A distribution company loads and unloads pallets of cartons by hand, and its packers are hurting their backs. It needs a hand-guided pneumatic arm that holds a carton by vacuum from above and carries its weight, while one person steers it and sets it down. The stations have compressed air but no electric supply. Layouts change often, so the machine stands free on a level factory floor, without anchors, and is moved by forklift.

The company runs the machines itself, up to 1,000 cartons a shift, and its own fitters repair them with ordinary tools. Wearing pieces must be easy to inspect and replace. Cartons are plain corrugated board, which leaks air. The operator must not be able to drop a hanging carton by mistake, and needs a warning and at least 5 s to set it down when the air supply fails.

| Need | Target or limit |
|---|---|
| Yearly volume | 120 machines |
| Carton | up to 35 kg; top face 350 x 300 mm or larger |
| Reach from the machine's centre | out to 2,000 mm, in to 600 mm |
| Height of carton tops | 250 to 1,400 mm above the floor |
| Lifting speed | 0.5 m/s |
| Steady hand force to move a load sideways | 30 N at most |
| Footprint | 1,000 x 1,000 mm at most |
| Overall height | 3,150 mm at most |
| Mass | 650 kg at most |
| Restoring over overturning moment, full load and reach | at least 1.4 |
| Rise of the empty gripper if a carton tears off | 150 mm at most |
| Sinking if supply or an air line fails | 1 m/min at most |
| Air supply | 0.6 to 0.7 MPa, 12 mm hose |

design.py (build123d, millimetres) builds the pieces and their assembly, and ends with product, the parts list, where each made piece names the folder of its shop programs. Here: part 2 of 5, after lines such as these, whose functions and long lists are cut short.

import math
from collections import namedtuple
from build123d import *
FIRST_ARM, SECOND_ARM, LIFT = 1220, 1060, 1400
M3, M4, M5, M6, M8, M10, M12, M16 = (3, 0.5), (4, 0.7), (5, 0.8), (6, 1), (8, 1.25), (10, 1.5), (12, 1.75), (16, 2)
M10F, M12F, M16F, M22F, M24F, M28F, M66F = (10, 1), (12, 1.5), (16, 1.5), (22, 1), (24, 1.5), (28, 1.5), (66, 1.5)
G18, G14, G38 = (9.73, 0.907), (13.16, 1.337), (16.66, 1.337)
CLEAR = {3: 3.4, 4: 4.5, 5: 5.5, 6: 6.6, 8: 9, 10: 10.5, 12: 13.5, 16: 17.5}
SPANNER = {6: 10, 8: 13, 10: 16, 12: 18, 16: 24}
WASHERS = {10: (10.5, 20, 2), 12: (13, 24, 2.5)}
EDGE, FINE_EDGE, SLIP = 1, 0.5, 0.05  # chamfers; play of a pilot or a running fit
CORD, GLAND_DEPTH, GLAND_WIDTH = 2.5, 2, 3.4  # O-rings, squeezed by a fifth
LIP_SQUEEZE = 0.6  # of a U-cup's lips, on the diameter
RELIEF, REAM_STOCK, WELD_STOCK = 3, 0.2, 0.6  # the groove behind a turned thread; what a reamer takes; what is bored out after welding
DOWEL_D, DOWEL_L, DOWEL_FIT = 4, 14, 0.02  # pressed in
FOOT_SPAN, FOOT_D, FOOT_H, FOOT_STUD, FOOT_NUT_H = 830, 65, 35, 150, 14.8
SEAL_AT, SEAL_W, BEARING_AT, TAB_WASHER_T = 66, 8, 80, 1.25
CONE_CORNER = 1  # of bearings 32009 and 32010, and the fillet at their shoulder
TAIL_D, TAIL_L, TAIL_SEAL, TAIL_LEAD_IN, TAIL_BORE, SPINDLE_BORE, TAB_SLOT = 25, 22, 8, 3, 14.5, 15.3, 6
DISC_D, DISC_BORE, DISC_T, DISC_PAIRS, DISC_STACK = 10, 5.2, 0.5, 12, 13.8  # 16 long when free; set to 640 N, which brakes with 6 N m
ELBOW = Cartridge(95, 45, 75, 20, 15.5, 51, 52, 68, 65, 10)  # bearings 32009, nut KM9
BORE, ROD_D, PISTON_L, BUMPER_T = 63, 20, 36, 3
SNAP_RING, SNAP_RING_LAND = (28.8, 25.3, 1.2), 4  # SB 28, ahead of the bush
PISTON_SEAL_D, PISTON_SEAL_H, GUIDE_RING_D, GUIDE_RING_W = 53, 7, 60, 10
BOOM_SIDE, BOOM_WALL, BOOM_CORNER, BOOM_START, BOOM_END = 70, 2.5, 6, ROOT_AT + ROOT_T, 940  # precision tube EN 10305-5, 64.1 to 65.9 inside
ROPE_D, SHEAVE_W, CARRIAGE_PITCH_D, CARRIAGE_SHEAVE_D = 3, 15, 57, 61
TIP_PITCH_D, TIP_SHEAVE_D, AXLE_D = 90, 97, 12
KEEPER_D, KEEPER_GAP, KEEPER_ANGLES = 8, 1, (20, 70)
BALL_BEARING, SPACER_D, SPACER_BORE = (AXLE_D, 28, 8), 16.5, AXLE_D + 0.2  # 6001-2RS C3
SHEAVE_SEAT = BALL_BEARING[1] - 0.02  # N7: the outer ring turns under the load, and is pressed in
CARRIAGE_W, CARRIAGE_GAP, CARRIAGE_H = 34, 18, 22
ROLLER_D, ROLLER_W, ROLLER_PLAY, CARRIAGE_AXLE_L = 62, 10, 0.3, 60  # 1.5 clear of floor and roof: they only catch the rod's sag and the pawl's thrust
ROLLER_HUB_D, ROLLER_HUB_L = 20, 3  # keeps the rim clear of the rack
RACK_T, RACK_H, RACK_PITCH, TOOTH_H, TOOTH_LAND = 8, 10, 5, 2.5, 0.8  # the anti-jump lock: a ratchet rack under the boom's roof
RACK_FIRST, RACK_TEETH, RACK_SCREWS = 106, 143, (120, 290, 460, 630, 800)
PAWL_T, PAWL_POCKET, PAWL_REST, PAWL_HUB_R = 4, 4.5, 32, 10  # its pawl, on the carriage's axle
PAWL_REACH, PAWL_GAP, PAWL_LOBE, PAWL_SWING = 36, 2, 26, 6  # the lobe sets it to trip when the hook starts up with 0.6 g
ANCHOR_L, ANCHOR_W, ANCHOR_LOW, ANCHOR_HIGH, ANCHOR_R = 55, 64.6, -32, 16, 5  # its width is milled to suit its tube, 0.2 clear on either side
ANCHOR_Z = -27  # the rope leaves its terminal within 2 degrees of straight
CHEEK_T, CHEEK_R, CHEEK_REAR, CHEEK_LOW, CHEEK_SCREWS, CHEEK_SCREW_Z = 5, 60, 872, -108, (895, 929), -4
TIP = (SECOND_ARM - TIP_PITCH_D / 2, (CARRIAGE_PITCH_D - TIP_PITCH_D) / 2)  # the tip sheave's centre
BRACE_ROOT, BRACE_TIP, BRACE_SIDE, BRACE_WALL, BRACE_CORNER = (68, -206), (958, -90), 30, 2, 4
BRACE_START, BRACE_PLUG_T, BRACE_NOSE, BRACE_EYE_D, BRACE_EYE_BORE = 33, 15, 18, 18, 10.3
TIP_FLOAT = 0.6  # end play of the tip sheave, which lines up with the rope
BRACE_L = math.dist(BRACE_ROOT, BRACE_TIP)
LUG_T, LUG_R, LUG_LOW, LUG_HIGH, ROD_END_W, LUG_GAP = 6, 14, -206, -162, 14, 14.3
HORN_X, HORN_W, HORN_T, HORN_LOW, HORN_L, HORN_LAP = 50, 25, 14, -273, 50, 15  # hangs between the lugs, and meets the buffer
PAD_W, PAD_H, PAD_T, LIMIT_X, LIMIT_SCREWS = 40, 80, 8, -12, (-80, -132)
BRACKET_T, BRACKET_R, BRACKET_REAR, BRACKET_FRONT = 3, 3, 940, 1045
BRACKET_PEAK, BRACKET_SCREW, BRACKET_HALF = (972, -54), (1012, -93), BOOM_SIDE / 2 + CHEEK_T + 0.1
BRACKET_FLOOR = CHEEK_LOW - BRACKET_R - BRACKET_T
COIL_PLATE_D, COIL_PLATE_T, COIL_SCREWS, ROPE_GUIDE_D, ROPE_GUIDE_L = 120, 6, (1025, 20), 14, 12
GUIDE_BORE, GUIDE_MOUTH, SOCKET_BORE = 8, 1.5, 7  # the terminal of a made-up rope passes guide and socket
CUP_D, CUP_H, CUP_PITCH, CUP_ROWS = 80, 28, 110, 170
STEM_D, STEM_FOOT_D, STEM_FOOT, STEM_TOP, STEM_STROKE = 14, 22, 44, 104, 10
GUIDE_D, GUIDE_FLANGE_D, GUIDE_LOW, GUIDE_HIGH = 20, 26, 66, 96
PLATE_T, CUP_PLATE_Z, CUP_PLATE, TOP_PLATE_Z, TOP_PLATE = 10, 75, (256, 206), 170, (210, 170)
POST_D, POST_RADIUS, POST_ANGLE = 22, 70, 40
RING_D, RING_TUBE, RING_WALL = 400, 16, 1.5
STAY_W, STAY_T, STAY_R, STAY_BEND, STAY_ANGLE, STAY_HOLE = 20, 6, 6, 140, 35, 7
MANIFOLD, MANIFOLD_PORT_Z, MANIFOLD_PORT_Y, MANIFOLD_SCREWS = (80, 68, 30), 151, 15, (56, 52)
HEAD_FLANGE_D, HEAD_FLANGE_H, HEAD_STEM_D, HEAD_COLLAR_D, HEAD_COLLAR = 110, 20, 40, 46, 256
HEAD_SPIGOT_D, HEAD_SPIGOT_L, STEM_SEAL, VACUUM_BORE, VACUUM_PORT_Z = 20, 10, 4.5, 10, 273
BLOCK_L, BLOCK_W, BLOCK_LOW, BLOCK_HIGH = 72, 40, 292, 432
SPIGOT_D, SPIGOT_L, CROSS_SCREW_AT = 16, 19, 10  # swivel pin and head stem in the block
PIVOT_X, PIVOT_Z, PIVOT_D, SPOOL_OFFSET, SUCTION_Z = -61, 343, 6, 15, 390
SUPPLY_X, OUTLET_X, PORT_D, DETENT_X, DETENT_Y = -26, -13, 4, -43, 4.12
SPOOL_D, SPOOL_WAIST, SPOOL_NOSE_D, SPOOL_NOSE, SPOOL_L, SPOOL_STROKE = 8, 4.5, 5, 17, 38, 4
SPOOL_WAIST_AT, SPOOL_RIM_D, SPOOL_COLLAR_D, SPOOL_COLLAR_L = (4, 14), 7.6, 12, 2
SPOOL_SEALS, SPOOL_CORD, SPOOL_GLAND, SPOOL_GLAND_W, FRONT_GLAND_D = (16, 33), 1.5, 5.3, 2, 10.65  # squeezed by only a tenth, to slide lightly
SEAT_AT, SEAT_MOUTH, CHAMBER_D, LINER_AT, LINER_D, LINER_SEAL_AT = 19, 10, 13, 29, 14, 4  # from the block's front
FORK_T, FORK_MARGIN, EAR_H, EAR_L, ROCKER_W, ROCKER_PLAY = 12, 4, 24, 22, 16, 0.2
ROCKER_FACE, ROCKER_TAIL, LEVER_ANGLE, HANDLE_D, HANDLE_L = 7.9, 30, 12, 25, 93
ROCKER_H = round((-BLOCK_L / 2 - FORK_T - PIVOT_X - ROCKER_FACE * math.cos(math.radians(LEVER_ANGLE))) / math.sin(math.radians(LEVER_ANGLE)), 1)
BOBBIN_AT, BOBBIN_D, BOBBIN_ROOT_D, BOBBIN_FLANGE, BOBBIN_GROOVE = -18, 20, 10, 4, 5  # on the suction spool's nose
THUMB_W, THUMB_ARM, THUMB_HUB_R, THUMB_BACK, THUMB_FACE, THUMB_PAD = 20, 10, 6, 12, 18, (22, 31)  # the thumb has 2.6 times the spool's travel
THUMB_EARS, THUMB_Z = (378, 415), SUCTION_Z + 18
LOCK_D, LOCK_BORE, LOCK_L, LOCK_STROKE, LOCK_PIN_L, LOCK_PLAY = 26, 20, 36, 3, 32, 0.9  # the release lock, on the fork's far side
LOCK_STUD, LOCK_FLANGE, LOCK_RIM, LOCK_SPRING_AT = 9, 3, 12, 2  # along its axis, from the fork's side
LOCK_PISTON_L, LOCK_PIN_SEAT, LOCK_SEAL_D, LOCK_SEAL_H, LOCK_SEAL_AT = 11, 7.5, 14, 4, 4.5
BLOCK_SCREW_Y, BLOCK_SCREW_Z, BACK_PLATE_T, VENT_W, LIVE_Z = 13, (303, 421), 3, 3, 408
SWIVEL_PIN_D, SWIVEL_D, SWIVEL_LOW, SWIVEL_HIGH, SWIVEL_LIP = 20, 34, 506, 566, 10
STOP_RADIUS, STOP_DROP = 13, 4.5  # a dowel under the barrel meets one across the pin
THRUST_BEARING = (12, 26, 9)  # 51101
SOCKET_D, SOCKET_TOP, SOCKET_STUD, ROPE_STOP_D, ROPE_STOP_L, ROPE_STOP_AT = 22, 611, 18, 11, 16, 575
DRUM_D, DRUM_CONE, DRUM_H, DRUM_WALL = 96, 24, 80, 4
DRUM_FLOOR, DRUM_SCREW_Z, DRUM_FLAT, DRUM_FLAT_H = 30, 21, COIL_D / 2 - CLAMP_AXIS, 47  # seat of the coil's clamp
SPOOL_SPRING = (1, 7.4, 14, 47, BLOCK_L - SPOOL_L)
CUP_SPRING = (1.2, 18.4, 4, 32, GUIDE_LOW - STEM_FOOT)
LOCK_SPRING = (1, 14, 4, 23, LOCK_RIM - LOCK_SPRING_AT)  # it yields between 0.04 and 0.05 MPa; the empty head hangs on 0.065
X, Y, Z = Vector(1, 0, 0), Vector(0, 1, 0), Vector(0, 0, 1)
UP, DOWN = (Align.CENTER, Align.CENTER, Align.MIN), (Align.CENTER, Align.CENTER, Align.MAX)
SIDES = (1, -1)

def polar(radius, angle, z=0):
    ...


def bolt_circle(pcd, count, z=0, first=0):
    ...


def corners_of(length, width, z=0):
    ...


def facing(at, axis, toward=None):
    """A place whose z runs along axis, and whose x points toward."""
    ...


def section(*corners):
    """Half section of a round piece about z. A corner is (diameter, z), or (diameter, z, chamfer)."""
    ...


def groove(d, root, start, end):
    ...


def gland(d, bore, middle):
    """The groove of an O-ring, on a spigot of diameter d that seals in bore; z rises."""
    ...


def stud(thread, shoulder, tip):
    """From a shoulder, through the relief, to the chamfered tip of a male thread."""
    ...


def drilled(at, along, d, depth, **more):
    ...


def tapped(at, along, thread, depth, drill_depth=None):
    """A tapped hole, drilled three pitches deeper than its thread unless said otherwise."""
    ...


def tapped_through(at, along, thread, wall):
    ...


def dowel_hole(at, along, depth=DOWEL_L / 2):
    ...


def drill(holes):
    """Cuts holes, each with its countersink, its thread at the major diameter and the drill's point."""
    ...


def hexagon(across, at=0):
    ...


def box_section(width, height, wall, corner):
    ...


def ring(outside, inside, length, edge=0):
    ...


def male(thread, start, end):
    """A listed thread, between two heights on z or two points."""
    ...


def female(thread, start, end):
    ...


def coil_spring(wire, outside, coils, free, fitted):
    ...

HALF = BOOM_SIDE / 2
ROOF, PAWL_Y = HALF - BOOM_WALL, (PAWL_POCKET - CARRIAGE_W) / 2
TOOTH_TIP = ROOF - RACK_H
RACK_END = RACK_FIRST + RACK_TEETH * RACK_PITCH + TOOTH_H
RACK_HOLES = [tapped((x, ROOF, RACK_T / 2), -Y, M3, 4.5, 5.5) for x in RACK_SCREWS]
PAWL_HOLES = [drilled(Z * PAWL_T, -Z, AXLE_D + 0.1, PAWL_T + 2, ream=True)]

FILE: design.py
def make_jump_rack():
    """Seen from the boom's side. Its rear end bears on the root plate; the screws only hold it up."""
    tooth = ((0, 0), (0, TOOTH_H), (RACK_PITCH - TOOTH_LAND, 0))
    teeth = [(RACK_FIRST + k * RACK_PITCH + x, TOOTH_TIP + y) for k in range(RACK_TEETH) for x, y in tooth]
    with BuildPart() as rack:
        with BuildSketch():
            Polygon((BOOM_START, ROOF), (BOOM_START, TOOTH_TIP), *teeth, (RACK_END, TOOTH_TIP), (RACK_END, ROOF), align=None)
        extrude(amount=RACK_T)
        drill(RACK_HOLES)
    return rack.part


def make_jump_pawl():
    """Its weight keeps it on the carriage's step. When the load is lost the carriage darts back, and the pawl lags and rises into the rack.

    It holds a jump to about 100 mm, and drops out when the hook is lowered. A carton under 8 kg doesn't trip it."""
    tip, rest = Vector(-PAWL_REACH, TOOTH_TIP - PAWL_GAP), Vector(-PAWL_REST, CARRIAGE_H / 2)
    heel = polar(PAWL_HUB_R, math.degrees(math.atan2(rest.Y, rest.X) + math.acos(PAWL_HUB_R / rest.length)))
    nose, chin, back = rest + (rest - heel).normalized() * 3, polar(PAWL_HUB_R, -54), tip.Y - 1.5
    with BuildPart() as pawl:
        with BuildSketch():
            with BuildLine():
                ThreePointArc(heel, (0, -PAWL_HUB_R), chin)
                Polyline(chin, (PAWL_LOBE, 9), (PAWL_LOBE, back), (-15, back), tip + (6, -3), tip, nose, heel)
            make_face()
        extrude(amount=PAWL_T)
        drill(PAWL_HOLES)
    return pawl.part


ROLLER_AT = CARRIAGE_W / 2 + ROLLER_PLAY
AXLE_CLIP_AT = ROLLER_AT + ROLLER_W + ROLLER_PLAY


def make_carriage_axle():
    d, half = AXLE_D - 0.02, CARRIAGE_AXLE_L / 2
    with BuildPart() as axle:  # grooves for circlips DIN 471 12 x 1
        revolve(section((0, -half), (d, -half, FINE_EDGE), *groove(d, 11.5, -AXLE_CLIP_AT - 1.05, 0.05 - AXLE_CLIP_AT), *groove(d, 11.5, AXLE_CLIP_AT - 0.05, AXLE_CLIP_AT + 1.05), (d, half, FINE_EDGE), (0, half)))
    return axle.part


def make_carriage_roller():
    bore = AXLE_D + 0.1
    with BuildPart() as roller:
        revolve(section((bore, 0), (ROLLER_HUB_D, 0), (ROLLER_HUB_D, ROLLER_HUB_L), (ROLLER_D, ROLLER_HUB_L, FINE_EDGE), (ROLLER_D, ROLLER_W, FINE_EDGE), (bore, ROLLER_W, FINE_EDGE)))
    return roller.part


def make_carriage_spacer():
    return ring(SPACER_D, SPACER_BORE, (CARRIAGE_GAP - BALL_BEARING[2]) / 2 - 0.1)


GROOVE_R, GROOVE_FLARE = ROPE_D / 2 + 0.1, 22.5


def sheave(pitch_d, outside):
    """Seat for a 6001 bearing, between a shoulder and a circlip DIN 472 28 x 1.2."""
    half, seat, lip, shoulder = SHEAVE_W / 2, SHEAVE_SEAT, BALL_BEARING[1] - 4, BALL_BEARING[2] / 2
    with BuildPart() as wheel:
        revolve(section((lip, -half, FINE_EDGE), (outside, -half, FINE_EDGE), (outside, half, FINE_EDGE), (seat, half, FINE_EDGE),
                        *groove(seat, 29.4, shoulder + 1.3, shoulder), (seat, -shoulder), (lip, -shoulder)))
        with BuildSketch(Plane.XZ):
            flank = Vector(pitch_d / 2, 0) + polar(GROOVE_R, 90 + GROOVE_FLARE)
            rim = flank + polar(outside - pitch_d, GROOVE_FLARE)
            with BuildLine():
                Polyline(flank, rim, (rim.X, -rim.Y), (flank.X, -flank.Y))
                ThreePointArc(flank, (pitch_d / 2 - GROOVE_R, 0), (flank.X, -flank.Y))
            make_face()
        revolve(mode=Mode.SUBTRACT)
    return wheel.part


def make_carriage_sheave():
    return sheave(CARRIAGE_PITCH_D, CARRIAGE_SHEAVE_D)


def make_tip_sheave():
    return sheave(TIP_PITCH_D, TIP_SHEAVE_D)


TIP_WIDTH = BOOM_SIDE + 2 * CHEEK_T
TIP_AXLE_THREADS = [male(M10, 1 - TIP_WIDTH - RELIEF, -TIP_WIDTH - 17)]


def make_tip_axle():
    d, end = AXLE_D - 0.02, -TIP_WIDTH - 17
    with BuildPart() as axle:
        revolve(section((0, 5), (20, 5, EDGE), (20, 0), (d, 0), (d, 1 - TIP_WIDTH, FINE_EDGE), *stud(M10, 1 - TIP_WIDTH, end), (0, end)))
    return axle.part


def make_tip_spacer():
    return ring(SPACER_D, SPACER_BORE, (BOOM_SIDE - BALL_BEARING[2] - TIP_FLOAT) / 2)


ANCHOR_HOLES = [
    *[tapped((x, s * ANCHOR_W / 2, CHEEK_SCREW_Z), -s * Y, M8, 16) for x in CHEEK_SCREWS for s in SIDES],
    drilled((BOOM_END - ANCHOR_L, 0, ANCHOR_Z), X, 7, ANCHOR_L - 18),
    tapped_through((BOOM_END, 0, ANCHOR_Z), -X, M6, 18),
]


def make_anchor_block():
    with BuildPart() as block:
        with BuildSketch(Plane.YZ.offset(BOOM_END)):
            with Locations((0, (ANCHOR_LOW + ANCHOR_HIGH) / 2)):
                RectangleRounded(ANCHOR_W, ANCHOR_HIGH - ANCHOR_LOW, ANCHOR_R)  # clears the tube's corners
        extrude(amount=-ANCHOR_L)
        drill(ANCHOR_HOLES)
    return block.part


KEEPER_SPOTS = [Vector(TIP) + polar((TIP_SHEAVE_D + KEEPER_D) / 2 + KEEPER_GAP, a) for a in KEEPER_ANGLES]
KEEPER_HOLES = [tapped((0, 0, 0), Z, M5, 10), tapped(Z * BOOM_SIDE, -Z, M5, 10)]
CHEEK_HOLES = [drilled((*TIP, CHEEK_T), -Z, AXLE_D + 0.05, CHEEK_T + 2, ream=True), tapped_through((*BRACKET_SCREW, CHEEK_T), -Z, M5, CHEEK_T),
               *[drilled(p + Z * CHEEK_T, -Z, CLEAR[5], CHEEK_T + 1) for p in KEEPER_SPOTS]]


def make_rope_keeper():
    """Keeps a slack rope in the tip sheave's groove."""
    with BuildPart() as bar:
        Cylinder(KEEPER_D / 2, BOOM_SIDE, align=UP)
        drill(KEEPER_HOLES)
    return bar.part


def make_tip_cheek():
    with BuildPart() as cheek:
        with BuildSketch():
            with BuildLine():
                crown, chin = Vector(TIP) + polar(CHEEK_R, 125), Vector(TIP) + polar(CHEEK_R, -18)
                ThreePointArc(crown, Vector(TIP) + polar(CHEEK_R, 45), chin)
                Polyline(chin, (BRACKET_FRONT - 3, CHEEK_LOW), (BRACKET_REAR, CHEEK_LOW), (BRACKET_REAR, -HALF - 15), (BRACKET_REAR - 22, -28), (CHEEK_REAR, -28), (CHEEK_REAR, 20), (crown.X - 11, 20), crown)
            make_face()
            with Locations(*[(x, CHEEK_SCREW_Z) for x in CHEEK_SCREWS]):
                Circle(CLEAR[8] / 2, mode=Mode.SUBTRACT)
            with Locations(BRACE_TIP):
                Circle(CLEAR[10] / 2, mode=Mode.SUBTRACT)
        extrude(amount=CHEEK_T)
        drill(CHEEK_HOLES)
    return cheek.part


BRACKET_EAR = [(BRACKET_FRONT, CHEEK_LOW), (BRACKET_FRONT, CHEEK_LOW + 14), (BRACKET_PEAK[0] + 8, BRACKET_PEAK[1]), (BRACKET_PEAK[0] - 8, BRACKET_PEAK[1]), (BRACKET_REAR, CHEEK_LOW + 30), (BRACKET_REAR, CHEEK_LOW)]
BRACKET_EAR_HOLES = [(BRACE_TIP, 11), (BRACKET_SCREW, 6)]
COIL_SCREW_SPOTS = [(COIL_SCREWS[0], s * COIL_SCREWS[1]) for s in SIDES]


def make_coil_bracket():
    outer = BRACKET_HALF + BRACKET_T
    with BuildPart() as bracket:
        with BuildSketch(Plane.YZ.offset(BRACKET_REAR)):
            with Locations((0, CHEEK_LOW + 60)):
                RectangleRounded(2 * outer, 2 * (60 + BRACKET_R + BRACKET_T), BRACKET_R + BRACKET_T)
                RectangleRounded(2 * BRACKET_HALF, 2 * (60 + BRACKET_R), BRACKET_R, mode=Mode.SUBTRACT)
        extrude(amount=BRACKET_FRONT - BRACKET_REAR)
        with BuildSketch(Plane.XZ):
            Polygon(*BRACKET_EAR, (BRACKET_REAR, BRACKET_FLOOR - 1), (BRACKET_FRONT, BRACKET_FLOOR - 1), align=None)
            for spot, d in BRACKET_EAR_HOLES:
                with Locations(spot):
                    Circle(d / 2, mode=Mode.SUBTRACT)
        extrude(amount=outer + 1, both=True, mode=Mode.INTERSECT)
        drill([drilled((*p, BRACKET_FLOOR), Z, CLEAR[5], BRACKET_T + 1) for p in COIL_SCREW_SPOTS])
    return bracket.part


COIL_PLATE_HOLES = [drilled(Z * COIL_PLATE_T, -Z, ROPE_GUIDE_D, COIL_PLATE_T + 2, ream=True), *[tapped_through((x - SECOND_ARM, y, COIL_PLATE_T), -Z, M5, COIL_PLATE_T) for x, y in COIL_SCREW_SPOTS]]


def make_coil_plate():
    with BuildPart() as plate:
        Cylinder(COIL_PLATE_D / 2, COIL_PLATE_T, align=UP)
        drill(COIL_PLATE_HOLES)
    return plate.part


def make_rope_guide():
    shank = ROPE_GUIDE_D - 0.1
    with BuildPart() as guide:  # groove for a circlip DIN 471 14 x 1
        revolve(section((GUIDE_BORE, -ROPE_GUIDE_L, GUIDE_MOUTH), (shank, -ROPE_GUIDE_L, FINE_EDGE), *groove(shank, 13.4, -COIL_PLATE_T - 1.3, -COIL_PLATE_T - 0.2), (shank, 0), (24, 0), (24, 5, EDGE), (GUIDE_BORE, 5, GUIDE_MOUTH)))
    return guide.part


LUG_HOLES = [drilled((*BRACE_ROOT, LUG_T), -Z, 10.2, LUG_T + 1)]


def make_brace_lug():
    heel = round(math.sqrt((ELBOW.outside / 2) ** 2 - (LUG_GAP / 2) ** 2) + 0.05, 1)
    with BuildPart() as lug:
        with BuildSketch():
            with BuildLine():
                upper, lower, foot = Vector(BRACE_ROOT) + polar(LUG_R, 50), Vector(BRACE_ROOT) + polar(LUG_R, -20), HORN_LOW + HORN_L - HORN_LAP
                ThreePointArc(upper, Vector(BRACE_ROOT) + X * LUG_R, lower)
                Polyline(lower, (HORN_X + HORN_W, foot), (HORN_X, foot), (HORN_X, LUG_LOW - 3), (heel, LUG_LOW), (heel, LUG_HIGH), (heel + 10, LUG_HIGH), upper)
            make_face()
        extrude(amount=LUG_T)
        drill(LUG_HOLES)
    return lug.part


def make_stop_horn():
    with BuildPart() as horn:
        Box(HORN_W, HORN_T, HORN_L, align=UP)
    return horn.part


BRACE_HOLES = [drilled((BRACE_L, BRACE_SIDE / 2, 0), -Y, BRACE_EYE_D + 0.3, BRACE_SIDE + 1)]


def make_brace_tube():
    start = BRACE_START + BRACE_PLUG_T
    with BuildPart() as tube:
        extrude(Pos(start) * box_section(BRACE_SIDE, BRACE_SIDE, BRACE_WALL, BRACE_CORNER), BRACE_L + BRACE_NOSE - start)
        drill(BRACE_HOLES)
    return tube.part


BRACE_PLUG_HOLES = [tapped_through((0, 0, 0), Z, M10, BRACE_PLUG_T)]


def make_brace_plug():
    with BuildPart() as plug:
        with BuildSketch():
            RectangleRounded(BRACE_SIDE, BRACE_SIDE, BRACE_CORNER)
        extrude(amount=BRACE_PLUG_T)
        drill(BRACE_PLUG_HOLES)
    return plug.part


def make_brace_eye():
    return ring(BRACE_EYE_D, BRACE_EYE_BORE, BOOM_SIDE, FINE_EDGE)


PAD_HOLES = [tapped_through((LIMIT_X - 6, z, PAD_T), -Z, M5, PAD_T) for z in LIMIT_SCREWS]


def make_valve_pad():
    with BuildPart() as pad:
        with BuildSketch():
            with Locations((LIMIT_X, sum(LIMIT_SCREWS) / 2)):
                RectangleRounded(PAD_W, PAD_H, 4)
        extrude(amount=PAD_T)
        drill(PAD_HOLES)
    return pad.part


# ================================================================ Swivel
SOCKET_THREAD_L = 14
SOCKET_THREADS = [male(M28F, SWIVEL_HIGH - SOCKET_THREAD_L, SWIVEL_HIGH - RELIEF), male(M16F, SOCKET_TOP + RELIEF, SOCKET_TOP + SOCKET_STUD)]
SWIVEL_THREADS = [female(M28F, SWIVEL_HIGH, SWIVEL_HIGH - SOCKET_THREAD_L - 1)]
THRUST_AT = SWIVEL_LOW + SWIVEL_LIP
SWIVEL_NUT_AT = THRUST_AT + THRUST_BEARING[2]
SWIVEL_PIN_THREADS = [male(M10, SWIVEL_NUT_AT + RELIEF, SWIVEL_NUT_AT + 16)]
DRUM_HOLES = [tapped_through((0, 0, 0), Z, M16F, DRUM_FLOOR), tapped((DRUM_FLAT, 0, DRUM_SCREW_Z), -X, M5, 12)]
SOCKET_HOLES = [drilled((0, SOCKET_D / 2, SOCKET_TOP - 18), -Y, 5, 5)]  # for a hook spanner
SWIVEL_STOPS = dowel_hole((0, -STOP_RADIUS, SWIVEL_LOW), Z), dowel_hole((0, SWIVEL_PIN_D / 2, SWIVEL_LOW - STOP_DROP), -Y)
SWIVEL_BARREL_HOLES = [SWIVEL_STOPS[0], drilled((0, SWIVEL_D / 2, SWIVEL_HIGH - 26), -Y, 4, 5)]  # the second is for grease and a hook spanner


def cross_thread(z):
    """The screw that draws a spigot against its socket in the valve block."""
    return tapped_through((0, SPIGOT_D / 2, z), -Y, M6, SPIGOT_D)


def make_rope_socket():
    low, top, seat = SWIVEL_HIGH - SOCKET_THREAD_L, SOCKET_TOP + SOCKET_STUD, ROPE_STOP_D + 1
    with BuildPart() as socket:
        revolve(section((seat, low), *stud(M28F, SWIVEL_HIGH, low)[::-1], (SWIVEL_D, SWIVEL_HIGH), (SWIVEL_D, SWIVEL_HIGH + 4, EDGE), (SOCKET_D, SWIVEL_HIGH + 4), (SOCKET_D, SOCKET_TOP),
                        *stud(M16F, SOCKET_TOP, top), (SOCKET_BORE, top, EDGE), (SOCKET_BORE, ROPE_STOP_AT), (seat, ROPE_STOP_AT)))
        drill(SOCKET_HOLES)
    return socket.part


def make_swivel_barrel():
    bore, tight, runout = THRUST_BEARING[1] + 0.4, THRUST_BEARING[1] - 0.04, SWIVEL_HIGH - SOCKET_THREAD_L - 1
    with BuildPart() as barrel:
        revolve(section((THRUST_BEARING[0] + 0.1, SWIVEL_LOW, FINE_EDGE), (SWIVEL_D, SWIVEL_LOW, EDGE), (SWIVEL_D, SWIVEL_HIGH, FINE_EDGE), (M28F[0], SWIVEL_HIGH),
                        *groove(M28F[0], M28F[0] + 0.2, runout, runout - RELIEF)[:3], (bore, runout - RELIEF), (bore, THRUST_AT + 4), (tight, THRUST_AT + 3), (tight, THRUST_AT), (THRUST_BEARING[0] + 0.1, THRUST_AT)))
        drill(SWIVEL_BARREL_HOLES)
    return barrel.part


SWIVEL_PIN_HOLES = [cross_thread(BLOCK_HIGH - CROSS_SCREW_AT), SWIVEL_STOPS[1]]


def make_swivel_pin():
    low, top, spigot, journal = BLOCK_HIGH - SPIGOT_L, SWIVEL_NUT_AT + 16, SPIGOT_D - SLIP, THRUST_BEARING[0]
    with BuildPart() as pin:
        revolve(section((0, low), (spigot, low, EDGE), (spigot, BLOCK_HIGH), (SWIVEL_PIN_D, BLOCK_HIGH, FINE_EDGE), (SWIVEL_PIN_D, SWIVEL_LOW - 0.5, EDGE), (journal, SWIVEL_LOW - 0.5),
                        (journal, SWIVEL_NUT_AT, 0.3), *stud(M10, SWIVEL_NUT_AT, top), (0, top)))
        drill(SWIVEL_PIN_HOLES)
    return pin.part


def make_coil_drum():
    """The last turns of the coiled hose lie round it, and their end is clamped to its flat."""
    inside = DRUM_D - 2 * DRUM_WALL
    with BuildPart() as drum:
        revolve(section((0, 0), (DRUM_D - 30, 0), (DRUM_D, DRUM_CONE - 9), (DRUM_D, DRUM_H, 2), (inside, DRUM_H, FINE_EDGE), (inside, DRUM_FLOOR, 3), (0, DRUM_FLOOR)))
        with Locations(X * DRUM_FLAT):
            Box(5, DRUM_D, DRUM_FLAT_H, align=(Align.MIN, Align.CENTER, Align.MIN), mode=Mode.SUBTRACT)
        drill(DRUM_HOLES)
    return drum.part


# ================================================================ Grip
BLOCK_FRONT, BLOCK_SIDE = -BLOCK_L / 2, BLOCK_W / 2
UP_Z, DOWN_Z = PIVOT_Z + SPOOL_OFFSET, PIVOT_Z - SPOOL_OFFSET
VALVE_HEIGHTS = (UP_Z, DOWN_Z, SUCTION_Z)
BLOCK_SCREWS = [(s * BLOCK_SCREW_Y, z) for z in BLOCK_SCREW_Z for s in SIDES]
CROSS_HOLES = [drilled((0, BLOCK_SIDE, z), -Y, CLEAR[6], BLOCK_SIDE - SPIGOT_D / 2 + 1) for z in (BLOCK_HIGH - CROSS_SCREW_AT, BLOCK_LOW + CROSS_SCREW_AT)]
GALLERIES = [
    drilled((SUPPLY_X, 0, SUCTION_Z + 10), -Z, PORT_D, SUCTION_Z + 10 - UP_Z),  # supply: round the suction spool's waist, down to the up spool's
    drilled((OUTLET_X, 0, BLOCK_LOW + 13), Z, PORT_D, UP_Z - BLOCK_LOW - 13),  # pilot: joins the chambers of the down and up spools
]


def valve_bore(z):
    """From the rear: the liner's seat, the chamber, the cone that leads the seal in, and the bore. The front seal's gland comes last."""
    rear = (-BLOCK_FRONT, 0, z)
    return [drilled(rear, -X, LINER_D, BLOCK_L - LINER_AT, angle=180, countersink=LINER_D + 1.5), drilled(rear, -X, CHAMBER_D, BLOCK_L - SEAT_AT, angle=180),
            drilled(rear, -X, SEAT_MOUTH, BLOCK_L - SEAT_AT, angle=60), drilled(rear, -X, SPOOL_D, BLOCK_L + 2, ream=True),
            drilled((BLOCK_FRONT, 0, z), X, FRONT_GLAND_D, SPOOL_GLAND_W, angle=180)]


BLOCK_HOLES = [
    *[drilled(Z * z, Z * s, SPIGOT_D, SPIGOT_L + 1, ream=True, countersink=SPIGOT_D + 1) for z, s in ((BLOCK_HIGH, -1), (BLOCK_LOW, 1))],  # swivel pin, head stem
    tapped((SUPPLY_X, 0, BLOCK_HIGH), -Z, G18, 8),  # supply
    drilled((SUPPLY_X, 0, BLOCK_HIGH), -Z, PORT_D + 2, BLOCK_HIGH - SUCTION_Z - 10),
    tapped((OUTLET_X, 0, BLOCK_LOW), Z, M5, 10),  # plug of the pilot gallery
    tapped((OUTLET_X, BLOCK_SIDE, PIVOT_Z), -Y, G18, 8),  # pilot line
    drilled((OUTLET_X, BLOCK_SIDE, PIVOT_Z), -Y, PORT_D - 0.5, BLOCK_SIDE - 0.5),
    tapped((SUPPLY_X, BLOCK_SIDE, DOWN_Z), -Y, M5, 6, BLOCK_SIDE),  # exhaust of the down spool
    tapped((OUTLET_X, -BLOCK_SIDE, SUCTION_Z), Y, G18, 8, 10),  # to the ejector
    drilled((OUTLET_X, -BLOCK_SIDE, SUCTION_Z), Y, PORT_D + 1, BLOCK_SIDE - CHAMBER_D / 2 + 1),
    tapped((SUPPLY_X, -BLOCK_SIDE, LIVE_Z), Y, G18, 8),  # live air, without which the ejector doesn't blow off
    drilled((SUPPLY_X, -BLOCK_SIDE, LIVE_Z), Y, PORT_D, BLOCK_SIDE - 1),
    *[tapped((s * BLOCK_FRONT, y, z), s * X, M4, 13) for y, z in BLOCK_SCREWS for s in SIDES],
    *CROSS_HOLES, *GALLERIES, *[hole for z in VALVE_HEIGHTS for hole in valve_bore(z)],
]


def make_valve_block():
    with BuildPart() as block:
        with BuildSketch(Plane.XZ):
            with Locations((0, (BLOCK_LOW + BLOCK_HIGH) / 2)):
                RectangleRounded(BLOCK_L, BLOCK_HIGH - BLOCK_LOW, 3)
        extrude(amount=BLOCK_SIDE, both=True)
        drill(BLOCK_HOLES)
    return block.part


SPOOL_LAND = SPOOL_D - 0.04
SPOOL_GROOVES = [(at - SPOOL_GLAND_W / 2, at + SPOOL_GLAND_W / 2) for at in SPOOL_SEALS]


def spool_lands():
    """Waist, seat seal, collar and tail seal; z = 0 is the block's front face when the valve is shut.

    The seat seal leaves its bore after 1.7 of travel. All three seals have one diameter, so the air doesn't push the spool."""
    d, collar = SPOOL_LAND, groove(SPOOL_LAND, SPOOL_COLLAR_D, SEAT_AT, SEAT_AT + SPOOL_COLLAR_L)
    waist = [*groove(d, SPOOL_WAIST, *SPOOL_WAIST_AT)[:3], (SPOOL_RIM_D, SPOOL_WAIST_AT[1])]
    seat = [(SPOOL_RIM_D, SPOOL_GROOVES[0][0]), *groove(d, SPOOL_GLAND, *SPOOL_GROOVES[0])[1:]]
    return [*waist, *seat, *collar, *groove(d, SPOOL_GLAND, *SPOOL_GROOVES[1])]


def make_lift_spool():
    with BuildPart() as spool:
        revolve(section((0, -SPOOL_NOSE), (SPOOL_NOSE_D, -SPOOL_NOSE, FINE_EDGE), (SPOOL_NOSE_D, 2 - SPOOL_NOSE), (SPOOL_LAND, 5 - SPOOL_NOSE),
                        *spool_lands(), (SPOOL_LAND, SPOOL_L, FINE_EDGE), (0, SPOOL_L)))
    return spool.part


BOBBIN_STUD, BOBBIN_L = 11, 2 * BOBBIN_FLANGE + BOBBIN_GROOVE
SUCTION_SPOOL_THREADS = [male(M6, BOBBIN_AT - BOBBIN_STUD, BOBBIN_AT - RELIEF)]
BOBBIN_HOLES = [tapped_through((0, 0, 0), -Z, M6, BOBBIN_L), *[drilled(p, Z, 2.5, 2.5) for p in bolt_circle(14, 2, -BOBBIN_L)]]  # the last two are for a pin spanner
GROOVE_X = BLOCK_FRONT + SPOOL_STROKE + BOBBIN_AT - BOBBIN_L / 2  # the middle of the bobbin's groove while the suction is on
THUMB_X, LOCK_X = GROOVE_X - SPOOL_STROKE / 2, GROOVE_X + (BOBBIN_GROOVE - DOWEL_D) / 2 - LOCK_PLAY


def make_suction_spool():
    d, end, tip = SPOOL_LAND, BLOCK_L - SPOOL_STROKE, BOBBIN_AT - BOBBIN_STUD
    off = DETENT_X - BLOCK_FRONT
    detents = [corner for z in (off - SPOOL_STROKE, off) for corner in ((d, z - 1.6), (d - 2, z - 0.6), (d - 2, z + 0.6), (d, z + 1.6))]
    with BuildPart() as spool:
        revolve(section((0, tip), *stud(M6, BOBBIN_AT, tip)[::-1], (d, BOBBIN_AT, 0.3), *detents, *spool_lands(), (d, end, FINE_EDGE), (0, end)))
    return spool.part


def make_spool_liner():
    """Closes a chamber from the rear, and guides the spool's tail."""
    d, end = LINER_D - SLIP, BLOCK_L - LINER_AT - 0.2
    with BuildPart() as liner:
        revolve(section((SPOOL_D, 0, 0.8), (d, 0, FINE_EDGE), *groove(d, LINER_D - 1.6 * SPOOL_CORD, LINER_SEAL_AT - SPOOL_GLAND_W / 2, LINER_SEAL_AT + SPOOL_GLAND_W / 2), (d, end), (SPOOL_D, end)))
    return liner.part


def make_spool_bobbin():
    """The thumb rocker's finger lies in its groove from above, and the lock pin enters it from the side."""
    waist = groove(BOBBIN_D, BOBBIN_ROOT_D, -BOBBIN_FLANGE, BOBBIN_FLANGE - BOBBIN_L)
    with BuildPart() as bobbin:
        revolve(section((0, 0), (BOBBIN_D, 0, FINE_EDGE), *waist, (BOBBIN_D, -BOBBIN_L, FINE_EDGE), (0, -BOBBIN_L)))
        drill(BOBBIN_HOLES)
    return bobbin.part


THUMB_HOLES = [drilled(Z * THUMB_W / 2, -Z, PIVOT_D + SLIP, THUMB_W + 2, ream=True)]


def make_thumb_rocker():
    """Drawn upright. A push on the lower pad starts the suction; one on the upper pad, well away from the lever, stops it."""
    (pad, end), finger, blend = THUMB_PAD, (BOBBIN_GROOVE - 0.1) / 2, 3.5
    upper = [(-THUMB_FACE, THUMB_BACK), (-pad, end), (-THUMB_BACK - 3, end), (-THUMB_BACK, THUMB_BACK)]
    drop = ((THUMB_HUB_R + blend) ** 2 - (finger + blend) ** 2 + THUMB_ARM ** 2) / (2 * THUMB_ARM)
    neck, tip = Vector(math.sqrt((THUMB_HUB_R + blend) ** 2 - drop ** 2), -drop), -Y * THUMB_ARM  # centres of the blend above the finger, and of its round tip
    root, throat, web = neck.normalized() * THUMB_HUB_R, tip + (neck - tip).normalized() * finger, (-neck.X, blend - drop)
    with BuildPart() as rocker:
        with BuildSketch() as outline:
            with BuildLine():
                Polyline(web, (-THUMB_BACK, web[1]), *[(x, -y) for x, y in upper[::-1]], *upper, (-THUMB_BACK, THUMB_HUB_R), (0, THUMB_HUB_R))
                ThreePointArc((0, THUMB_HUB_R), (THUMB_HUB_R, 0), root)
                RadiusArc(root, throat, -blend)
                ThreePointArc(throat, tip - Y * finger, (-throat.X, throat.Y))
                RadiusArc((-throat.X, throat.Y), web, -blend)
            make_face()
            fillet(outline.vertices().filter_by_position(Axis.X, -THUMB_BACK - 1, 1 - THUMB_BACK).filter_by_position(Axis.Y, -THUMB_ARM, THUMB_ARM), blend)
        extrude(amount=THUMB_W / 2, both=True)
        drill(THUMB_HOLES)
    return rocker.part


LOCK_FLOOR = LOCK_RIM + LOCK_PISTON_L + LOCK_STROKE
LOCK_NOSE_THREADS = [male(M10F, -LOCK_STUD, -RELIEF), male(M22F, LOCK_FLANGE + RELIEF, LOCK_RIM)]
LOCK_BARREL_THREADS = [female(M22F, LOCK_FLANGE, LOCK_RIM + 0.5)]

LOCK_NOSE_HOLES = [drilled(Z * LOCK_RIM, -Z, LOCK_SPRING[1] + 0.5, LOCK_RIM - LOCK_SPRING_AT, angle=180), drilled(-Z * LOCK_STUD, Z, DOWEL_D + SLIP, LOCK_STUD + LOCK_SPRING_AT + 1, ream=True)]
LOCK_BARREL_HOLES = [tapped_through(Z * LOCK_L, -Z, G18, LOCK_L - LOCK_FLOOR), drilled((LOCK_D / 2, 0, LOCK_RIM + 1.5), -X, 2, 3)]  # pilot air; vent of the spring's room
LOCK_PISTON_HOLES = [dowel_hole(Z * LOCK_RIM, Z, LOCK_PIN_SEAT)]


def make_lock_nose():
    """Guides the lock pin and seats its spring; the piston stops on its rim."""
    with BuildPart() as nose:
        revolve(section((0, -LOCK_STUD), *stud(M10F, 0, -LOCK_STUD)[::-1], (LOCK_D, 0), (LOCK_D, LOCK_FLANGE), *stud(M22F, LOCK_FLANGE, LOCK_RIM), (0, LOCK_RIM)))
        drill(LOCK_NOSE_HOLES)
    return nose.part


def make_lock_barrel():
    runout, relief = LOCK_RIM + 0.5, LOCK_RIM + 2.5
    with BuildPart() as barrel:
        revolve(section((M22F[0], LOCK_FLANGE), (LOCK_D, LOCK_FLANGE), (LOCK_D, LOCK_L, EDGE), (0, LOCK_L), (0, LOCK_FLOOR), (LOCK_BORE, LOCK_FLOOR),
                        (LOCK_BORE, relief + 1.5), (LOCK_BORE + 0.8, relief), *groove(M22F[0], M22F[0] + 0.2, relief, runout)[1:]))
        drill(LOCK_BARREL_HOLES)
    return barrel.part


def make_lock_piston():
    """The pilot pressure, which is the cylinder's, holds its pin in the bobbin until the load has been set down."""
    d, seal, top = LOCK_BORE - 0.2, LOCK_RIM + LOCK_SEAL_AT, LOCK_RIM + LOCK_PISTON_L
    with BuildPart() as piston:
        revolve(section((0, LOCK_RIM), (d, LOCK_RIM, 0.3), *groove(d, LOCK_SEAL_D, seal, seal + LOCK_SEAL_H + 0.2), (d, top, FINE_EDGE), (0, top)))
        drill(LOCK_PISTON_HOLES)
    return piston.part


def make_lock_spring():
    return coil_spring(*LOCK_SPRING)


def make_spool_spring():
    return coil_spring(*SPOOL_SPRING)


FORK_FACE = BLOCK_FRONT - FORK_T
FORK_EARS = [(PIVOT_Z - EAR_H / 2, PIVOT_Z + EAR_H / 2, ROCKER_W + 2 * ROCKER_PLAY), (*THUMB_EARS, THUMB_W + 2 * ROCKER_PLAY)]  # low, high and the gap between
FORK_HOLES = [
    *[drilled((BLOCK_FRONT, y, z), -X, CLEAR[4], FORK_T + 1) for y, z in BLOCK_SCREWS],
    *[drilled((BLOCK_FRONT, 0, z), -X, SPOOL_D + 0.3, FORK_T + 1) for z in VALVE_HEIGHTS],
]
FORK_PIVOTS = [drilled((x, BLOCK_SIDE, z), -Y, PIVOT_D - 0.03, BLOCK_W + 2, ream=True) for x, z in ((PIVOT_X, PIVOT_Z), (THUMB_X, THUMB_Z))]
FORK_SIDE_HOLES = [tapped((DETENT_X, -BLOCK_SIDE, SUCTION_Z), Y, M6, BLOCK_SIDE - 1.5, BLOCK_SIDE + 0.5),
                   tapped_through((LOCK_X, BLOCK_SIDE, SUCTION_Z), -Y, M10F, BLOCK_SIDE - THUMB_W / 2)]


def cover_outline():
    with BuildSketch(Plane.YZ) as outline:
        with Locations((0, (BLOCK_LOW + BLOCK_HIGH) / 2)):
            RectangleRounded(BLOCK_W, BLOCK_HIGH - BLOCK_LOW - 2 * FORK_MARGIN, 3)
    return outline.sketch


def make_lever_fork():
    with BuildPart() as fork:
        extrude(Pos(FORK_FACE) * cover_outline(), FORK_T)
        for low, top, gap in FORK_EARS:
            with Locations(facing((FORK_FACE, 0, (low + top) / 2), -X, Y)):
                Box(BLOCK_W, top - low, EAR_L, align=UP)
                Box(gap, top - low, EAR_L, align=UP, mode=Mode.SUBTRACT)
        drill(FORK_HOLES + FORK_PIVOTS + FORK_SIDE_HOLES)
    return fork.part


def make_back_plate():
    with BuildPart() as plate:
        with BuildSketch():
            add(Plane.YZ.to_local_coords(cover_outline()))
            with Locations(*BLOCK_SCREWS):
                Circle(CLEAR[4] / 2, mode=Mode.SUBTRACT)
            with Locations(*[(BLOCK_SIDE, z) for z in VALVE_HEIGHTS]):
                SlotCenterToCenter(BLOCK_W, VENT_W, mode=Mode.SUBTRACT)  # vents the room behind each spool
        extrude(amount=BACK_PLATE_T)
    return plate.part


ROCKER_HOLES = [drilled(Z * ROCKER_W / 2, -Z, PIVOT_D + SLIP, ROCKER_W + 2, ream=True), tapped(-X * ROCKER_TAIL, X, M10, 18.5, 22)]


def make_rocker():
    """Its face pushes one spool or the other, and its tips stop on the fork."""
    upper = [(ROCKER_FACE, ROCKER_H), (ROCKER_FACE - 6, ROCKER_H), (-10, 10), (-ROCKER_TAIL, 10)]
    with BuildPart() as rocker:
        with BuildSketch() as outline:
            Polygon(*upper, *[(x, -y) for x, y in upper[::-1]], align=None)
            fillet(outline.vertices().filter_by_position(Axis.X, -11, -9), 8)
        extrude(amount=ROCKER_W / 2, both=True)
        drill(ROCKER_HOLES)
    return rocker.part


HANDLE_STUD = 16
HANDLE_THREADS = [male(M10, -HANDLE_STUD, -RELIEF)]


def make_lever_handle():
    with BuildPart() as handle:
        revolve(section((0, -HANDLE_STUD), *stud(M10, 0, -HANDLE_STUD)[::-1], (ROCKER_W, 0), (HANDLE_D, 14), (HANDLE_D, HANDLE_L, 1.5), (0, HANDLE_L)))
    return handle.part


# ================================================================ Suction head
TOP_FACE = TOP_PLATE_Z + PLATE_T
HEAD_STEM_FOOT, HEAD_STEM_END = TOP_FACE + HEAD_FLANGE_H, TOP_PLATE_Z - HEAD_SPIGOT_L
HEAD_STEM_FLAT = HEAD_COLLAR_D / 2 - 2.5
HEAD_STEM_THREADS = [male(M24F, TOP_FACE + 1, HEAD_STEM_FOOT - RELIEF)]
HEAD_STEM_HOLES = [drilled(Z * HEAD_STEM_END, Z, VACUUM_BORE, VACUUM_PORT_Z + 4 - HEAD_STEM_END), tapped((HEAD_STEM_FLAT, 0, VACUUM_PORT_Z), -X, G14, 10, HEAD_STEM_FLAT - 1),
                   cross_thread(BLOCK_LOW + CROSS_SCREW_AT)]
POSTS = [polar(POST_RADIUS, a) for a in (POST_ANGLE, 180 - POST_ANGLE, 180 + POST_ANGLE, -POST_ANGLE)]
CUPS = [Vector(k * CUP_PITCH, s * CUP_ROWS / 2) for k in (-1, 0, 1) for s in SIDES]
MANIFOLD_SPOTS = corners_of(*MANIFOLD_SCREWS)


def make_head_stem():
    """Hangs the head from the grip, and leads the vacuum down to the manifold."""
    spigot, top = HEAD_SPIGOT_D - SLIP, BLOCK_LOW + SPIGOT_L
    with BuildPart() as stem:
        revolve(section((0, HEAD_STEM_END), (spigot, HEAD_STEM_END, FINE_EDGE), *gland(spigot, HEAD_SPIGOT_D, HEAD_STEM_END + STEM_SEAL), (spigot, TOP_FACE + 1), *stud(M24F, HEAD_STEM_FOOT, TOP_FACE + 1)[::-1],
                        (HEAD_STEM_D, HEAD_STEM_FOOT, FINE_EDGE), (HEAD_STEM_D, HEAD_COLLAR), (HEAD_COLLAR_D, HEAD_COLLAR, EDGE), (HEAD_COLLAR_D, BLOCK_LOW, 3), (SPIGOT_D - SLIP, BLOCK_LOW), (SPIGOT_D - SLIP, top, EDGE), (0, top)))
        with Locations(facing((HEAD_STEM_FLAT, 0, (HEAD_COLLAR + BLOCK_LOW) / 2), X)):
            Box(50, 50, 5, align=UP, mode=Mode.SUBTRACT)  # seat of the fitting
        drill(HEAD_STEM_HOLES)
    return stem.part


HEAD_FLANGE_HOLES = [tapped_through(Z * HEAD_FLANGE_H, -Z, M24F, HEAD_FLANGE_H), *[drilled(p + Z * HEAD_FLANGE_H, -Z, CLEAR[6], HEAD_FLANGE_H + 1) for p in MANIFOLD_SPOTS]]


def make_head_flange():
    with BuildPart() as flange:
        revolve(section((0, 0), (HEAD_FLANGE_D, 0, FINE_EDGE), (HEAD_FLANGE_D, HEAD_FLANGE_H, 3), (0, HEAD_FLANGE_H)))
        drill(HEAD_FLANGE_HOLES)
    return flange.part


TOP_PLATE_HOLES = [drilled(p + Z * PLATE_T, -Z, CLEAR[6], PLATE_T + 1) for p in POSTS + MANIFOLD_SPOTS]


def make_top_plate():
    with BuildPart() as plate:
        with BuildSketch():
            RectangleRounded(*TOP_PLATE, 25)
            Circle(HEAD_SPIGOT_D / 2 + 0.5, mode=Mode.SUBTRACT)
            with GridLocations(TOP_PLATE[0] - 54, 0, 2, 1):
                RectangleRounded(28, 56, 10, mode=Mode.SUBTRACT)
        extrude(amount=PLATE_T)
        drill(TOP_PLATE_HOLES)
    return plate.part


CUP_PLATE_HOLES = [*[drilled(p + Z * PLATE_T, -Z, CLEAR[6], PLATE_T + 1) for p in POSTS], *[drilled(p + Z * PLATE_T, -Z, GUIDE_D, PLATE_T + 2, ream=True) for p in CUPS]]


def make_cup_plate():
    """A ladder: two rails for the cups, and a rung under each pair of posts."""
    with BuildPart() as plate:
        with BuildSketch():
            RectangleRounded(*CUP_PLATE, 18)
            RectangleRounded(2 * POSTS[0].X - 30, CUP_ROWS - 40, 12, mode=Mode.SUBTRACT)
            with GridLocations(2 * POSTS[0].X + 130, 0, 2, 1):
                RectangleRounded(100, CUP_ROWS - 40, 12, mode=Mode.SUBTRACT)
        extrude(amount=PLATE_T)
        drill(CUP_PLATE_HOLES)
    return plate.part


POST_L = TOP_PLATE_Z - CUP_PLATE_Z - PLATE_T
HEAD_POST_HOLES = [tapped((0, 0, 0), Z, M6, 17), tapped(Z * POST_L, -Z, M6, 17)]


def make_head_post():
    with BuildPart() as post:
        Cylinder(POST_D / 2, POST_L, align=UP)
        chamfer(post.edges().filter_by(GeomType.CIRCLE), FINE_EDGE)
        drill(HEAD_POST_HOLES)
    return post.part


MANIFOLD_PORTS = [(Vector(math.copysign(MANIFOLD[0] / 2, c.X), math.copysign(MANIFOLD_PORT_Y, c.Y), MANIFOLD_PORT_Z), X * math.copysign(1, c.X)) if c.X else
                  (Vector(0, math.copysign(MANIFOLD[1] / 2, c.Y), MANIFOLD_PORT_Z), Y * math.copysign(1, c.Y)) for c in CUPS]
MANIFOLD_HOLES = [
    drilled(Z * TOP_PLATE_Z, -Z, HEAD_SPIGOT_D, TOP_PLATE_Z - MANIFOLD_PORT_Z, ream=True, countersink=HEAD_SPIGOT_D + 2),
    *[tapped(p + Z * TOP_PLATE_Z, -Z, M6, 12) for p in MANIFOLD_SPOTS],
    *[tapped(at, -way, G18, 8) for at, way in MANIFOLD_PORTS],
    *[drilled(at, -way, 6 if way.X else 7, at.dot(way) + 1) for at, way in MANIFOLD_PORTS],
]


def make_vacuum_manifold():
    with BuildPart() as block:
        with BuildSketch(Plane.XY.offset(TOP_PLATE_Z)):
            RectangleRounded(*MANIFOLD[:2], 4)
        extrude(amount=-MANIFOLD[2])
        drill(MANIFOLD_HOLES)
    return block.part


STAY_START = POST_RADIUS - STAY_W / 2
STAY_KNEE = Vector(STAY_BEND, -STAY_R) + polar(STAY_R + STAY_T / 2, 90 - STAY_ANGLE)  # mid-thickness, at the end of the bend
STAY_TO_RING = (RING_D / 2 - STAY_KNEE.X) / math.cos(math.radians(STAY_ANGLE))
STAY_LEG = round(STAY_TO_RING - RING_TUBE / 2 - 0.3, 1)
RING_Z = TOP_FACE + (STAY_KNEE + polar(STAY_TO_RING, -STAY_ANGLE)).Y


def make_guard_stay():
    with BuildPart() as stay:
        with BuildSketch(Plane.XZ):
            with BuildLine():
                centre, leg = Vector(STAY_BEND, -STAY_R), polar(STAY_LEG, -STAY_ANGLE)
                inner, outer = [centre + polar(r, 90 - STAY_ANGLE) for r in (STAY_R, STAY_R + STAY_T)]
                Polyline((STAY_BEND, 0), (STAY_START, 0), (STAY_START, STAY_T), (STAY_BEND, STAY_T))
                RadiusArc((STAY_BEND, STAY_T), outer, STAY_R + STAY_T)
                Polyline(outer, outer + leg, inner + leg, inner)
                RadiusArc((STAY_BEND, 0), inner, STAY_R)
            make_face()
        extrude(amount=STAY_W / 2, both=True)
        drill([drilled(X * POST_RADIUS, Z, STAY_HOLE, STAY_T + 1)])
    return stay.part


def make_guard_ring():
    with BuildPart() as hoop:
        Torus(RING_D / 2, RING_TUBE / 2)
        Torus(RING_D / 2, RING_TUBE / 2 - RING_WALL, mode=Mode.SUBTRACT)
    return hoop.part


CUP_STEM_HOLES = [tapped(Z * CUP_H, Z, G14, 11, 13), tapped(Z * STEM_TOP, -Z, G18, 8), drilled(Z * CUP_H, Z, 6, STEM_TOP - CUP_H - 8)]


def make_cup_stem():
    d, stop = STEM_D - 0.08, GUIDE_LOW - STEM_STROKE
    with BuildPart() as stem:  # groove for a circlip DIN 471 14 x 1
        revolve(section((0, CUP_H), (STEM_FOOT_D, CUP_H, EDGE), (STEM_FOOT_D, STEM_FOOT, FINE_EDGE), (STEM_D + 1.6, STEM_FOOT), (STEM_D + 1.6, stop), (d, stop),
                        *groove(d, 13.4, GUIDE_HIGH - 0.1, GUIDE_HIGH + 1), (d, STEM_TOP, FINE_EDGE), (0, STEM_TOP)))
        drill(CUP_STEM_HOLES)
    return stem.part


def make_stem_guide():
    shank, seat = GUIDE_D + 0.06, CUP_PLATE_Z + PLATE_T
    with BuildPart() as guide:
        revolve(section((STEM_D, GUIDE_LOW, 0.3), (shank, GUIDE_LOW, FINE_EDGE), (shank, seat), (GUIDE_FLANGE_D, seat), (GUIDE_FLANGE_D, GUIDE_HIGH, EDGE), (STEM_D, GUIDE_HIGH)))
    return guide.part


def make_cup_spring():
    return coil_spring(*CUP_SPRING)


# ================================================================ Standard parts
def shank(d, length):
    return [(d, 0), (d, -length, min(0.12 * d, 0.6)), (0, -length)]


def socket_screw(d, length):
    head, key = {3: (5.5, 2.5), 4: (7, 3), 5: (8.5, 4), 6: (10, 5), 8: (13, 6)}[d]
    with BuildPart() as screw:
        revolve(section((0, d), (head, d, 0.1 * d), (head, 0), *shank(d, length)))
        extrude(hexagon(key, d), -0.55 * d, mode=Mode.SUBTRACT)
    return screw.part


def button_screw(d, length):
    head, high, key = {3: (5.7, 1.65, 2), 5: (9.5, 2.75, 3)}[d]
    with BuildPart() as screw:
        revolve(section((0, high), (0.5 * head, high), (0.85 * head, 0.5 * high), (head, 0.15 * high), (head, 0), *shank(d, length)))
        extrude(hexagon(key, high), -0.6 * high, mode=Mode.SUBTRACT)
    return screw.part


def countersunk_screw(d, length):
    with BuildPart() as screw:
        revolve(section((0, 0), (2.24 * d, 0), (d, -0.62 * d), *shank(d, length)[1:]))
        extrude(hexagon(2 * d / 3), -0.4 * d, mode=Mode.SUBTRACT)
    return screw.part


def set_screw(d, length):
    with BuildPart() as screw:
        revolve(section((0, 0), *shank(d, length)))
        extrude(hexagon(d / 2), -0.4 * length, mode=Mode.SUBTRACT)
    return screw.part


def chamfered_hexagon(across, high):
    corners, edge = 1.16 * across, min(0.07 * across, high / 4)
    with BuildPart() as head:
        extrude(hexagon(across), high)
        revolve(section((0, 0), (corners, 0, edge), (corners, high, edge), (0, high)), mode=Mode.INTERSECT)
    return head.part


def hex_bolt(d, length):
    with BuildPart() as bolt:
        add(chamfered_hexagon(SPANNER[d], {8: 5.3, 10: 6.4, 12: 7.5}[d]))
        revolve(section((0, 0), *shank(d, length)))
    return bolt.part


def nut(d, high, across=None, insert=0):
    across = across or SPANNER[d]
    with BuildPart() as piece:
        add(chamfered_hexagon(across, high))
        if insert:
            revolve(section((0, high), (0.94 * across, high), (0.94 * across, high + insert, 0.07 * across), (0, high + insert)))
        Hole(d / 2)
    return piece.part


def washer(d):
    bore, outside, thick = WASHERS[d]
    return ring(outside, bore, thick)


def dowel(d, length):
    with BuildPart() as pin:
        revolve(section((0, 0), (d, 0, 0.1 * d), (d, length, 0.1 * d), (0, length)))
    return pin.part


def o_ring(bore, cord=CORD):
    with BuildPart() as seal:
        Torus((bore + cord) / 2, cord / 2)
    return seal.part


def shaft_circlip(root, wide, lug):
    with BuildPart() as clip:
        with BuildSketch():
            with Locations((0, 0.2 * wide)):
                Circle(root / 2 + 0.8 * wide)
            with Locations((0, -0.3 * root)):
                Rectangle(10, root, align=(Align.CENTER, Align.MAX))
            Circle(root / 2 + lug, mode=Mode.INTERSECT)
            Circle(root / 2, mode=Mode.SUBTRACT)
            Rectangle(3.3, 2 * root, align=(Align.CENTER, Align.MAX), mode=Mode.SUBTRACT)
            with Locations(*[polar(root / 2 + lug / 2, -90 + s * 24) for s in SIDES]):
                Circle(0.85, mode=Mode.SUBTRACT)
        extrude(amount=1)
    return clip.part


def make_bore_circlip():
    with BuildPart() as clip:
        with BuildSketch():
            Circle(29.4 / 2)
            with Locations((0, -0.6)):
                Circle(29.4 / 2 - 2.3, mode=Mode.SUBTRACT)
            with Locations(*[polar(12.2, -90 + s * 22) for s in SIDES]):
                Circle(2.3)
                Circle(1, mode=Mode.SUBTRACT)
            Rectangle(5, 30, align=(Align.CENTER, Align.MAX), mode=Mode.SUBTRACT)
        extrude(amount=1.2)
    return clip.part


def make_brake_spring():
    rise = (DISC_STACK - 2 * DISC_T) / DISC_PAIRS
    inner = [(DISC_BORE if k % 2 else DISC_D - 1, DISC_T + k * rise) for k in range(DISC_PAIRS + 1)]
    outer = [(DISC_BORE + 2 if k % 2 else DISC_D, DISC_T + k * rise) for k in range(DISC_PAIRS + 1)]
    with BuildPart() as stack:
        revolve(section((DISC_BORE, 0), (DISC_D, 0), *outer, (DISC_D, DISC_STACK), (DISC_BORE, DISC_STACK), (DISC_BORE, DISC_STACK - DISC_T), *inner[::-1], (DISC_BORE, DISC_T)))
    return stack.part


def make_snap_ring():
    with BuildPart() as clip:
        add(ring(*SNAP_RING))
        with Locations((SNAP_RING[0] / 2, 0, 0)):
            Box(10, 7, 5, mode=Mode.SUBTRACT)
    return clip.part


def make_levelling_foot():
    with BuildPart() as foot:
        revolve(section((0, 0), (FOOT_D, 0), (FOOT_D, 8, 2), (34, 22), (26, FOOT_H - 9), (M16[0], FOOT_H - 9), (M16[0], FOOT_H + FOOT_STUD, 1.2), (0, FOOT_H + FOOT_STUD)))
        extrude(hexagon(SPANNER[16], FOOT_H), -9)
    return foot.part


def taper_plug(thread, length, key):
    with BuildPart() as plug:
        revolve(section((0, 0), *shank(thread[0], length)))
        extrude(hexagon(key), -length / 2, mode=Mode.SUBTRACT)
    return plug.part


RACE_ANGLE, ROLLER_LEAN, ROLLERS = 13.9, 12.4, 22


def taper_cup(j):
    """Its back lies on z = 0."""
    race = j.od - 11.6
    with BuildPart() as cup:
        revolve(section((race + 0.1, 0), (j.od, 0, 0.6), (j.od, j.cup), (race + 0.1 + 2 * j.cup * math.tan(math.radians(RACE_ANGLE)), j.cup)))
    return cup.part


def taper_cone(j):
    """Inner ring and rollers; its back lies at the bearing's width."""
    apex = -(j.od - 11.6) / 2 / math.tan(math.radians(RACE_ANGLE))
    taper, slope = math.tan(math.radians(RACE_ANGLE - ROLLER_LEAN)), math.tan(math.radians(2 * ROLLER_LEAN - RACE_ANGLE))
    middle, long = (0.47 * j.width - apex) / math.cos(math.radians(ROLLER_LEAN)), 0.66 * j.width
    low, high = 0.13 * j.width, 0.81 * j.width
    small, large = [2 * (z - apex) * slope + 0.4 for z in (low, high)]
    with BuildPart() as cone:
        revolve(section((j.bore, 0, 0.4), (small + 1.6, 0), (small + 1.6, low), (small, low), (large, high), (large + 4.6, high), (large + 4.6, j.width), (j.bore, j.width, CONE_CORNER)))
        with Locations(*[Rot(0, 0, 360 * k / ROLLERS) * Pos(0, 0, apex) * Rot(0, ROLLER_LEAN, 0) * Pos(0, 0, middle) for k in range(ROLLERS)]):
            Cone((middle - long / 2) * taper, (middle + long / 2) * taper, long)
    return cone.part


def lock_nut(j):
    with BuildPart() as piece:
        revolve(section((j.bore, 0), (j.nut_d - 9, 0), (j.nut_d, 2.6), (j.nut_d, j.nut_h, FINE_EDGE), (j.bore, j.nut_h)))
        with PolarLocations(j.nut_d / 2, 4):
            Box(5, 6, 3 * j.nut_h, mode=Mode.SUBTRACT)
    return piece.part


def tab_washer(j):
    """One tab lies in the spindle's slot, another is bent into the nut."""
    with BuildPart() as piece:
        with BuildSketch():
            Circle(j.nut_d / 2 - 4.5)
            Circle(j.bore / 2 + 0.1, mode=Mode.SUBTRACT)
            with Locations((-j.bore / 2, 0)):
                Rectangle(5, TAB_SLOT - 0.3)
            with Locations((j.nut_d / 2 - 3, 0)):
                Rectangle(4, 5.7)
        extrude(amount=TAB_WASHER_T)
        with Locations((j.nut_d / 2 - 1.7, 0, 0)):
            Box(1.4, 5.7, 7, align=UP)
    return piece.part


def lip_seal(j):
    d, od, w = j.seal_d, j.seal_od, SEAL_W
    with BuildPart() as seal:
        revolve(section((d + 3.5, 0), (od, 0, FINE_EDGE), (od, w, FINE_EDGE), (od - 3.6, w), (od - 3.6, 2.2), (d + 5.5, 2.2), (d + 5.5, w - 0.5), (d + 3.6, w - 0.5), (d, 0.72 * w), (d + 3.3, 2.2)))
    return seal.part


def u_cup(inside, outside, high):
    """The heel lies on z = 0, the lips open toward the pressure."""
    middle, wide = (inside + outside) / 2, outside - inside
    with BuildPart() as seal:
        revolve(section((inside + 0.3, 0), (outside - 0.3, 0), (outside + LIP_SQUEEZE, 0.8 * high), (outside - 0.12 * wide, high), (middle + 0.2 * wide, high), (middle, 0.55 * high),
                        (middle - 0.2 * wide, high), (inside + 0.12 * wide, high), (inside - LIP_SQUEEZE, 0.8 * high)))
    return seal.part


def make_guide_ring():
    with BuildPart() as band:
        add(ring(BORE - 0.06, GUIDE_RING_D, GUIDE_RING_W))
        with Locations((BORE / 2, 0, 0)):
            Box(10, 2, 3 * GUIDE_RING_W, mode=Mode.SUBTRACT)
    return band.part


def make_bearing_inner():
    return ring(17.16, BALL_BEARING[0], BALL_BEARING[2])


def make_bearing_outer():
    with BuildPart() as outer:
        revolve(section((17.2, 0.3), (23.4, 0.3), (23.4, 0), (BALL_BEARING[1], 0), (BALL_BEARING[1], BALL_BEARING[2]), (23.4, BALL_BEARING[2]), (23.4, BALL_BEARING[2] - 0.3), (17.2, BALL_BEARING[2] - 0.3)))
    return outer.part


def make_thrust_race():
    bore, outside, high = THRUST_BEARING
    with BuildPart() as race:
        add(ring(outside, bore + 1, 3))
        with Locations((0, 0, high / 2 - 0.4)), PolarLocations((bore + outside) / 4, 11):
            Sphere(1.9)
    return race.part


def make_thrust_washer():
    return ring(THRUST_BEARING[1] - 0.2, THRUST_BEARING[0], 3)
